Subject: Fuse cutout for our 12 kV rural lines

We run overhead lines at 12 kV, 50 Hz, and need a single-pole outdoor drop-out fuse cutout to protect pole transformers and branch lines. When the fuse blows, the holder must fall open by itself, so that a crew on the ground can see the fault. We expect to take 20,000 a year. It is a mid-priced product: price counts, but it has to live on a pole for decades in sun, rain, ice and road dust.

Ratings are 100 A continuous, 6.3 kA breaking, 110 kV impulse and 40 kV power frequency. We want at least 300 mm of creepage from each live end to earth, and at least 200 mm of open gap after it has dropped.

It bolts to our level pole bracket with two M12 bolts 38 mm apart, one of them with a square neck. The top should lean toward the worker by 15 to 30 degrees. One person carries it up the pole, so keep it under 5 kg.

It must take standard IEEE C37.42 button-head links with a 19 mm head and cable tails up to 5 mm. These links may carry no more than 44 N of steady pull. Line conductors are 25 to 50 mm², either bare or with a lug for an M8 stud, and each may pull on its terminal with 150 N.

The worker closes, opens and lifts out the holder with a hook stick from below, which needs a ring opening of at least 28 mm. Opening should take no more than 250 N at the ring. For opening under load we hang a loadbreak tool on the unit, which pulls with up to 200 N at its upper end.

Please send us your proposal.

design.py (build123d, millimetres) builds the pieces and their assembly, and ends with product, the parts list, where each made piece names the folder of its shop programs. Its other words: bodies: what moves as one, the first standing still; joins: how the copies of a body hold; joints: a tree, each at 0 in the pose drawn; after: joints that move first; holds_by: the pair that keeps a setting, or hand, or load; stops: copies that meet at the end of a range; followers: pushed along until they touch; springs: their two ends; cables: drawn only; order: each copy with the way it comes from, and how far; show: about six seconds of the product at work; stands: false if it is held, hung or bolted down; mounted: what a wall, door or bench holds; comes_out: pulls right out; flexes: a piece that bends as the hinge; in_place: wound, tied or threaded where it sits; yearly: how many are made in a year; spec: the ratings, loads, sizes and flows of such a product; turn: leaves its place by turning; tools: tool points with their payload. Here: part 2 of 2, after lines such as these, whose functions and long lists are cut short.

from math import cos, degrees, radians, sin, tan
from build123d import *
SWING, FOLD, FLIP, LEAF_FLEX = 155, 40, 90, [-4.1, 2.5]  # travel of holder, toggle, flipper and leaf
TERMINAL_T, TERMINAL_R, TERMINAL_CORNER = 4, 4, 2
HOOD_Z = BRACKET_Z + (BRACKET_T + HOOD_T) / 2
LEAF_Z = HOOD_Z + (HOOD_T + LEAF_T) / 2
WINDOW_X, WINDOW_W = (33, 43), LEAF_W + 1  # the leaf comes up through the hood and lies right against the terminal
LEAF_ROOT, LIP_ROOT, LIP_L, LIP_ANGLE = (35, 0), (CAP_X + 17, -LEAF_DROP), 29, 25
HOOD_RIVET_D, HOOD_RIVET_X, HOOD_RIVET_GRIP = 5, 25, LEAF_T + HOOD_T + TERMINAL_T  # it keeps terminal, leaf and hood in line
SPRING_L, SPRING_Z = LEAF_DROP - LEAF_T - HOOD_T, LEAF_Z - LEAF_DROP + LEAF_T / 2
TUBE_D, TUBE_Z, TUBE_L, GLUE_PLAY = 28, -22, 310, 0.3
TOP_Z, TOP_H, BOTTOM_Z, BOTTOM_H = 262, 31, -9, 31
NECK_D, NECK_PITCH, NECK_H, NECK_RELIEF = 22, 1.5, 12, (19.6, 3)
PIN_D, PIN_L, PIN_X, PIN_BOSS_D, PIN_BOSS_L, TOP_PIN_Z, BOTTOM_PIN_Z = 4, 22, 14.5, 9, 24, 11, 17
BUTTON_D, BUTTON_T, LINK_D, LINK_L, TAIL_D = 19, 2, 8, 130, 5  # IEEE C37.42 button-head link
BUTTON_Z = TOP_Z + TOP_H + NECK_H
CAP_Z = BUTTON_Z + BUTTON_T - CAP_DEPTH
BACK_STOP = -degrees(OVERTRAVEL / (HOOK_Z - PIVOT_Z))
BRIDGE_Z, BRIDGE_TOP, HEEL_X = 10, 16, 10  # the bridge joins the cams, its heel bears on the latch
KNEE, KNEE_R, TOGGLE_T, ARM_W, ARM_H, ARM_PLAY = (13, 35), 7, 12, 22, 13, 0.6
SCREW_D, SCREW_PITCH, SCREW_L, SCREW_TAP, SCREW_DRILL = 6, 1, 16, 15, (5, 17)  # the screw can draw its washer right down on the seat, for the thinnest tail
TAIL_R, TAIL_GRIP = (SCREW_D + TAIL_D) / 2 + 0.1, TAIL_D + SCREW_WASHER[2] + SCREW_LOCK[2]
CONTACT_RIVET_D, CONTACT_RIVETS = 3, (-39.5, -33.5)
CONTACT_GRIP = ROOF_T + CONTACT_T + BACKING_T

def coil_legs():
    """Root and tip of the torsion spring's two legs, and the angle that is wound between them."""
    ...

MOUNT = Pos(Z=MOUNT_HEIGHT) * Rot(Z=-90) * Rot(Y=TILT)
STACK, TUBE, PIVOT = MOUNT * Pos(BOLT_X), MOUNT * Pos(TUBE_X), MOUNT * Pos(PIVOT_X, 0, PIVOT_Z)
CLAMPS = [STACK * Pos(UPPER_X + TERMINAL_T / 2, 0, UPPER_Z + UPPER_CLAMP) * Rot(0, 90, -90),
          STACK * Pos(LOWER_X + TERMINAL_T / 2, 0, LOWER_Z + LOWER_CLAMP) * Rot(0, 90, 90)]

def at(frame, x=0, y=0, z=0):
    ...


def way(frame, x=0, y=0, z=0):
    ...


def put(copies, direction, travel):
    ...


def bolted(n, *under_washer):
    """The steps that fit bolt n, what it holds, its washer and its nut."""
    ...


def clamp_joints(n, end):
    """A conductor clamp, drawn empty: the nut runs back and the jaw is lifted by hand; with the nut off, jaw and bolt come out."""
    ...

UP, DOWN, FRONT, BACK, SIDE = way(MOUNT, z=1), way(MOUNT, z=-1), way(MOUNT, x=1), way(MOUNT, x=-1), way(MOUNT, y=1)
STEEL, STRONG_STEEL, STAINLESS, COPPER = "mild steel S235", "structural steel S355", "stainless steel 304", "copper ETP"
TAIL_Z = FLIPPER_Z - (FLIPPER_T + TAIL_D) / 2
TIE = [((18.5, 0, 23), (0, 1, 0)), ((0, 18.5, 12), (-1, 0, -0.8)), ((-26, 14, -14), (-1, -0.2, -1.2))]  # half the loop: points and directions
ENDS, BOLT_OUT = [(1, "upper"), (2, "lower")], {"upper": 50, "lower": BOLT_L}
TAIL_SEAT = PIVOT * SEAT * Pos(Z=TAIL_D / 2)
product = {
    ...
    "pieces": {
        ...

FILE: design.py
        "Hood rivet": {"bought": f"RIVET {HOOD_RIVET_D}x{HOOD_RIVET_GRIP:g}", "material": "copper", "finish": "tin"},
        "Contact rivet": {"bought": f"RIVET {CONTACT_RIVET_D}x{CONTACT_GRIP:g}", "material": "copper", "finish": "tin"},
        "Ferrule pin": {"bought": f"ISO 8752 spring pin {PIN_D}x{PIN_L}", "material": STAINLESS, "finish": "stainless steel"},
        "Tail screw": {"bought": f"ISO4017 M{SCREW_D}x{SCREW_L}", "material": STAINLESS, "finish": "stainless steel"},
        "Tail washer": {"bought": "ISO 7093 large washer M6", "material": STAINLESS, "finish": "stainless steel"},
        "Tail spring washer": {"bought": "DIN 6796 conical spring washer M6", "material": STAINLESS, "finish": "stainless steel"},
    },
    "bodies": {
        "base": ["Mounting strap-1"],
        "toggle": ["Toggle-1", "Flipper shaft-1", "Flipper spring-1", "Link tail-1", "Tail washer-1", "Tail spring washer-1"],
        "holder": ["Fuse tube-1", "Arc liner-1", "Upper ferrule-1", "Lower ferrule-1", "Ferrule pin-1", "Ferrule pin-2", "Toggle pin-1", "Fuse link-1"],
        "flipper": ["Flipper-1"],
        "cap": ["Cap-1"],
        "leaf": ["Contact leaf-1", "Guide pin-1"],
        "tail screw": ["Tail screw-1"],
        **{f"{end} bolt": [f"Bolt-{n + 2}"] for n, end in ENDS},
        **{f"{end} nut": [f"Nut-{n + 2}"] for n, end in ENDS},
        **{f"{end} jaw": [f"Clamp jaw-{n}", f"Spring washer-{n + 2}"] for n, end in ENDS},
    },
    "joins": [
        ["Mounting strap-1", "Centre sleeve-1", "weld"],  # MAG fillets, above and below
        ["Hook rod-1", "Hook bracket-1", "weld"],  # MAG, along both sides of the cross bar
        *([copy, "Core rod-1", "crimp"] for copy in ("Centre sleeve-1", "End fitting-1", "End fitting-2")),
        *(["Housing-1", copy, "overmould"] for copy in ("Core rod-1", "Centre sleeve-1", "Mounting strap-1", "End fitting-1", "End fitting-2")),
        *([copy, "Fuse tube-1", "glue"] for copy in ("Arc liner-1", "Upper ferrule-1", "Lower ferrule-1")),
        ["Ferrule pin-1", "Upper ferrule-1", "press"],
        ["Ferrule pin-2", "Lower ferrule-1", "press"],
        ["Guide pin-1", "Contact leaf-1", "stake"],
        ["Toggle pin-1", "Lower ferrule-1", "stake"],
        ["Flipper shaft-1", "Toggle-1", "stake"],
    ],
    "joints": [
        # The trunnions lie in open slots: from 90 degrees on the hubs are clear of the guards, and the holder is lifted out by its eye
        {"name": "swing", "type": "hinge", "on": "base", "moves": "toggle", "at": at(PIVOT), "axis": SIDE, "range": [BACK_STOP, SWING],
         "holds_by": ["Contact leaf-1", "Cap-1"]},  # the cap snaps into the leaf's dimple
        {"name": "fold", "type": "hinge", "on": "toggle", "moves": "holder", "at": at(PIVOT, KNEE[0], 0, KNEE[1]), "axis": way(MOUNT, y=-1), "range": [0, FOLD],
         "after": {"flip": FLIP, "swing": FOLD}, "holds_by": "load"},  # freed by the flipper's teeth, it folds as fast as the toggle swings, and the cap sinks under the leaf
        {"name": "flip", "type": "hinge", "on": "toggle", "moves": "flipper", "at": at(PIVOT), "axis": SIDE, "range": [0, FLIP],
         "holds_by": "load"},  # the link's tail holds it up against its spring until the element melts
        {"name": "unscrew", "type": "screw", "on": "holder", "moves": "cap", "at": at(TUBE, z=CAP_Z), "axis": UP, "pitch": NECK_PITCH, "range": [0, 2400],
         "after": {"swing": 60}, "comes_out": True},
        {"name": "leaf", "type": "hinge", "on": "base", "moves": "leaf", "at": at(STACK, LEAF_ROOT[0], 0, LEAF_Z), "axis": way(MOUNT, y=-1),
         "range": LEAF_FLEX, "flexes": "Contact leaf-1"},  # its root is bolted and riveted fast, and it bends all along its slope
        {"name": "tail screw", "type": "screw", "on": "toggle", "moves": "tail screw", "at": at(TAIL_SEAT), "axis": way(TAIL_SEAT, z=1), "pitch": SCREW_PITCH,
         "range": [0, 360 * (SCREW_L - TAIL_GRIP) / SCREW_PITCH], "after": {"swing": 120}, "comes_out": True},  # like the cap, worked with the holder taken down
        *(joint for n, end in ENDS for joint in clamp_joints(n, end)),
    ],
    "followers": [{"joint": "leaf", "between": ["Contact leaf-1", "Cap-1"], "toward": -1}],
    "stops": [
        {"joint": "swing", "at": BACK_STOP, "between": ["Upper ferrule-1", "Hook rod-1"]},
        {"joint": "swing", "at": SWING, "between": ["Toggle-1", "Hinge body-1"]},
        {"joint": "fold", "at": 0, "between": ["Lower ferrule-1", "Toggle-1"]},
        {"joint": "fold", "at": FOLD, "between": ["Lower ferrule-1", "Toggle-1"]},
        {"joint": "flip", "at": 0, "between": ["Flipper-1", "Lower ferrule-1"]},
        {"joint": "flip", "at": FLIP, "between": ["Flipper-1", "Toggle-1"]},
        {"joint": "leaf", "at": LEAF_FLEX[0], "between": ["Guide pin-1", "Hood-1"]},
    ],
    "springs": [
        {"copy": "Contact spring-1", "from": ["leaf", at(TUBE, z=SPRING_Z)], "to": ["base", at(TUBE, z=SPRING_Z + SPRING_L)]},
        {"copy": "Flipper spring-1", "from": ["flipper", at(PIVOT, *coil_legs()[0][1])], "to": ["toggle", at(PIVOT, *coil_legs()[1][1])]},
    ],
    "cables": [  # the link's own tail is the tendon that holds the flipper: down the bore, under the flipper, to its screw
        {"d": TAIL_D, "finish": "tin", "through": [
            ["holder", at(TUBE, z=BUTTON_Z - LINK_L), DOWN], ["holder", at(TUBE, z=TUBE_Z), DOWN],
            ["flipper", at(PIVOT, 43.5, 0, -1), way(PIVOT, -0.2, 0, -1)], ["flipper", at(PIVOT, 27, 0, TAIL_Z), BACK], ["flipper", at(PIVOT, -BRIDGE_Z, 0, TAIL_Z), BACK],
            ["toggle", at(TAIL_SEAT, y=-TAIL_R), way(TAIL_SEAT, x=1)]]},
        {"d": 1.2, "finish": "zinc steel", "through": [
            ["holder", at(TUBE, x, side * y, BOTTOM_Z + z), way(TUBE, side * dx, dy, side * dz)]
            for side, row in ((-1, TIE[:0:-1]), (1, TIE)) for (x, y, z), (dx, dy, dz) in row]},
    ],
    "order": [
        {"put": ["Mounting strap-1"]}, put("Centre sleeve-1", FRONT, 30), put("Core rod-1", UP, 200),
        put("End fitting-1", DOWN, 30), put("End fitting-2", UP, 30), {"put": ["Housing-1"], "in_place": "poured"},  # injected round the crimped core
        {"group": "hinge", "steps": [{"put": ["Hinge body-1"]}, put("Lower contact-1, Lower contact-2", DOWN, 60), put("Backing spring-1, Backing spring-2", DOWN, 60),
                                     put(", ".join(f"Contact rivet-{n}" for n in range(1, 5)), UP, 20)]},
        put("@hinge", DOWN, 30), put("Lower terminal-1", DOWN, 30), *bolted(2), *bolted(4, "Clamp jaw-2"),
        {"group": "fuse holder", "steps": [{"put": ["Arc liner-1"]}, put("Fuse tube-1", UP, TUBE_L + 10),
                                           put("Upper ferrule-1", UP, 40), put("Lower ferrule-1", DOWN, 60),  # bonded in a jig that sets the holder's length
                                           put("Ferrule pin-1, Ferrule pin-2", SIDE, 30), put("Toggle-1", BACK, 70), put("Toggle pin-1", SIDE, 40),
                                           put("Flipper spring-1", DOWN, 30), {**put("Flipper-1", DOWN, 40), "turn": {"at": at(PIVOT), "axis": SIDE, "angle": 20}}, put("Flipper shaft-1", SIDE, 70),
                                           put("Fuse link-1", UP, LINK_L + 10), put("Cap-1", UP, 20),  # the tail goes down the bore first and is wound round its loosened screw
                                           *(put(copy, way(TAIL_SEAT, z=1), 20) for copy in ("Link tail-1", "Tail washer-1", "Tail spring washer-1", "Tail screw-1"))]},
        {"put": ["@fuse holder"], "turn": {"at": at(PIVOT), "axis": SIDE, "angle": 120}, "from": UP, "travel": 50},
        {"group": "hooks", "steps": [{"put": ["Hook bracket-1"]}, put("Hook rod-1", DOWN, 45)]},
        {"group": "upper contact", "steps": [{"put": ["Contact leaf-1"]}, put("Contact spring-1", UP, 40),
                                             {**put("Hood-1", BACK, 170), "turn": {"at": at(STACK, WINDOW_X[0], 0, HOOD_Z), "axis": SIDE, "angle": -25}},  # over the leaf's tail, then down on the spring
                                             put("Upper terminal-1", UP, 20), put("Hood rivet-1", UP, 20), put("Guide pin-1", UP, 45)]},
        put("@hooks", UP, 90), put("@upper contact", UP, 60), *bolted(1), *bolted(3, "Clamp jaw-1"),  # lined up on the cap
    ],
    "show": [
        {"move": {"flip": FLIP}, "seconds": 0.6},  # the link melts
        {"move": {"swing": 18, "fold": 20.2}, "seconds": 0.4},  # the toggle gives way, and the leaf follows the cap to its stop
        {"move": {"swing": SWING, "fold": FOLD}, "seconds": 1.5},  # the holder drops out
        {"move": {"swing": 148, "fold": 0}, "seconds": 0.7},  # and comes to hang under the trunnions
        {"move": {"flip": 0}, "seconds": 0.7},  # the holder is taken down for a new link and hung in again
        {"move": {"swing": 0}, "seconds": 2},  # the hook stick swings it shut
    ],
    "stands": False,
    "mounted": ["Mounting strap-1"],
    "spec": {
        "volts": 12000, "amps": 100, "hz": 50, "ka": 6.3, "bil_kv": 110, "watts_lost": 12, "cooling": "AN", "ip": "IP00", "grams": 4200,
        "mates": [["Mounting strap-1", "holes 38"],  # for the M12 bolts of the pole bracket
                  *([f"Bolt-{n}", "stud M8", at(place, z=-TERMINAL_T), BACK] for n, place in enumerate(CLAMPS, 3)),  # on the copper: a 25 to 50 mm2 eye under the jaw, or a lug in its place
                  ["Upper ferrule-1", "IEEE C37.42 button-head link", at(TUBE, z=BUTTON_Z), UP]],
        "swap": {"pull": UP, "grip": "Toggle-1", "release": "swing", "live": True, "tools": True},  # by hook stick, off load
        "loads": [{"on": "Hook rod-1", "newtons": 200, "way": FRONT},  # the pull of a loadbreak tool
                  *({"on": f"{end} terminal-1", "newtons": 150, "way": BACK, "at": at(place)} for end, place in zip(("Upper", "Lower"), CLAMPS))],
    },
}
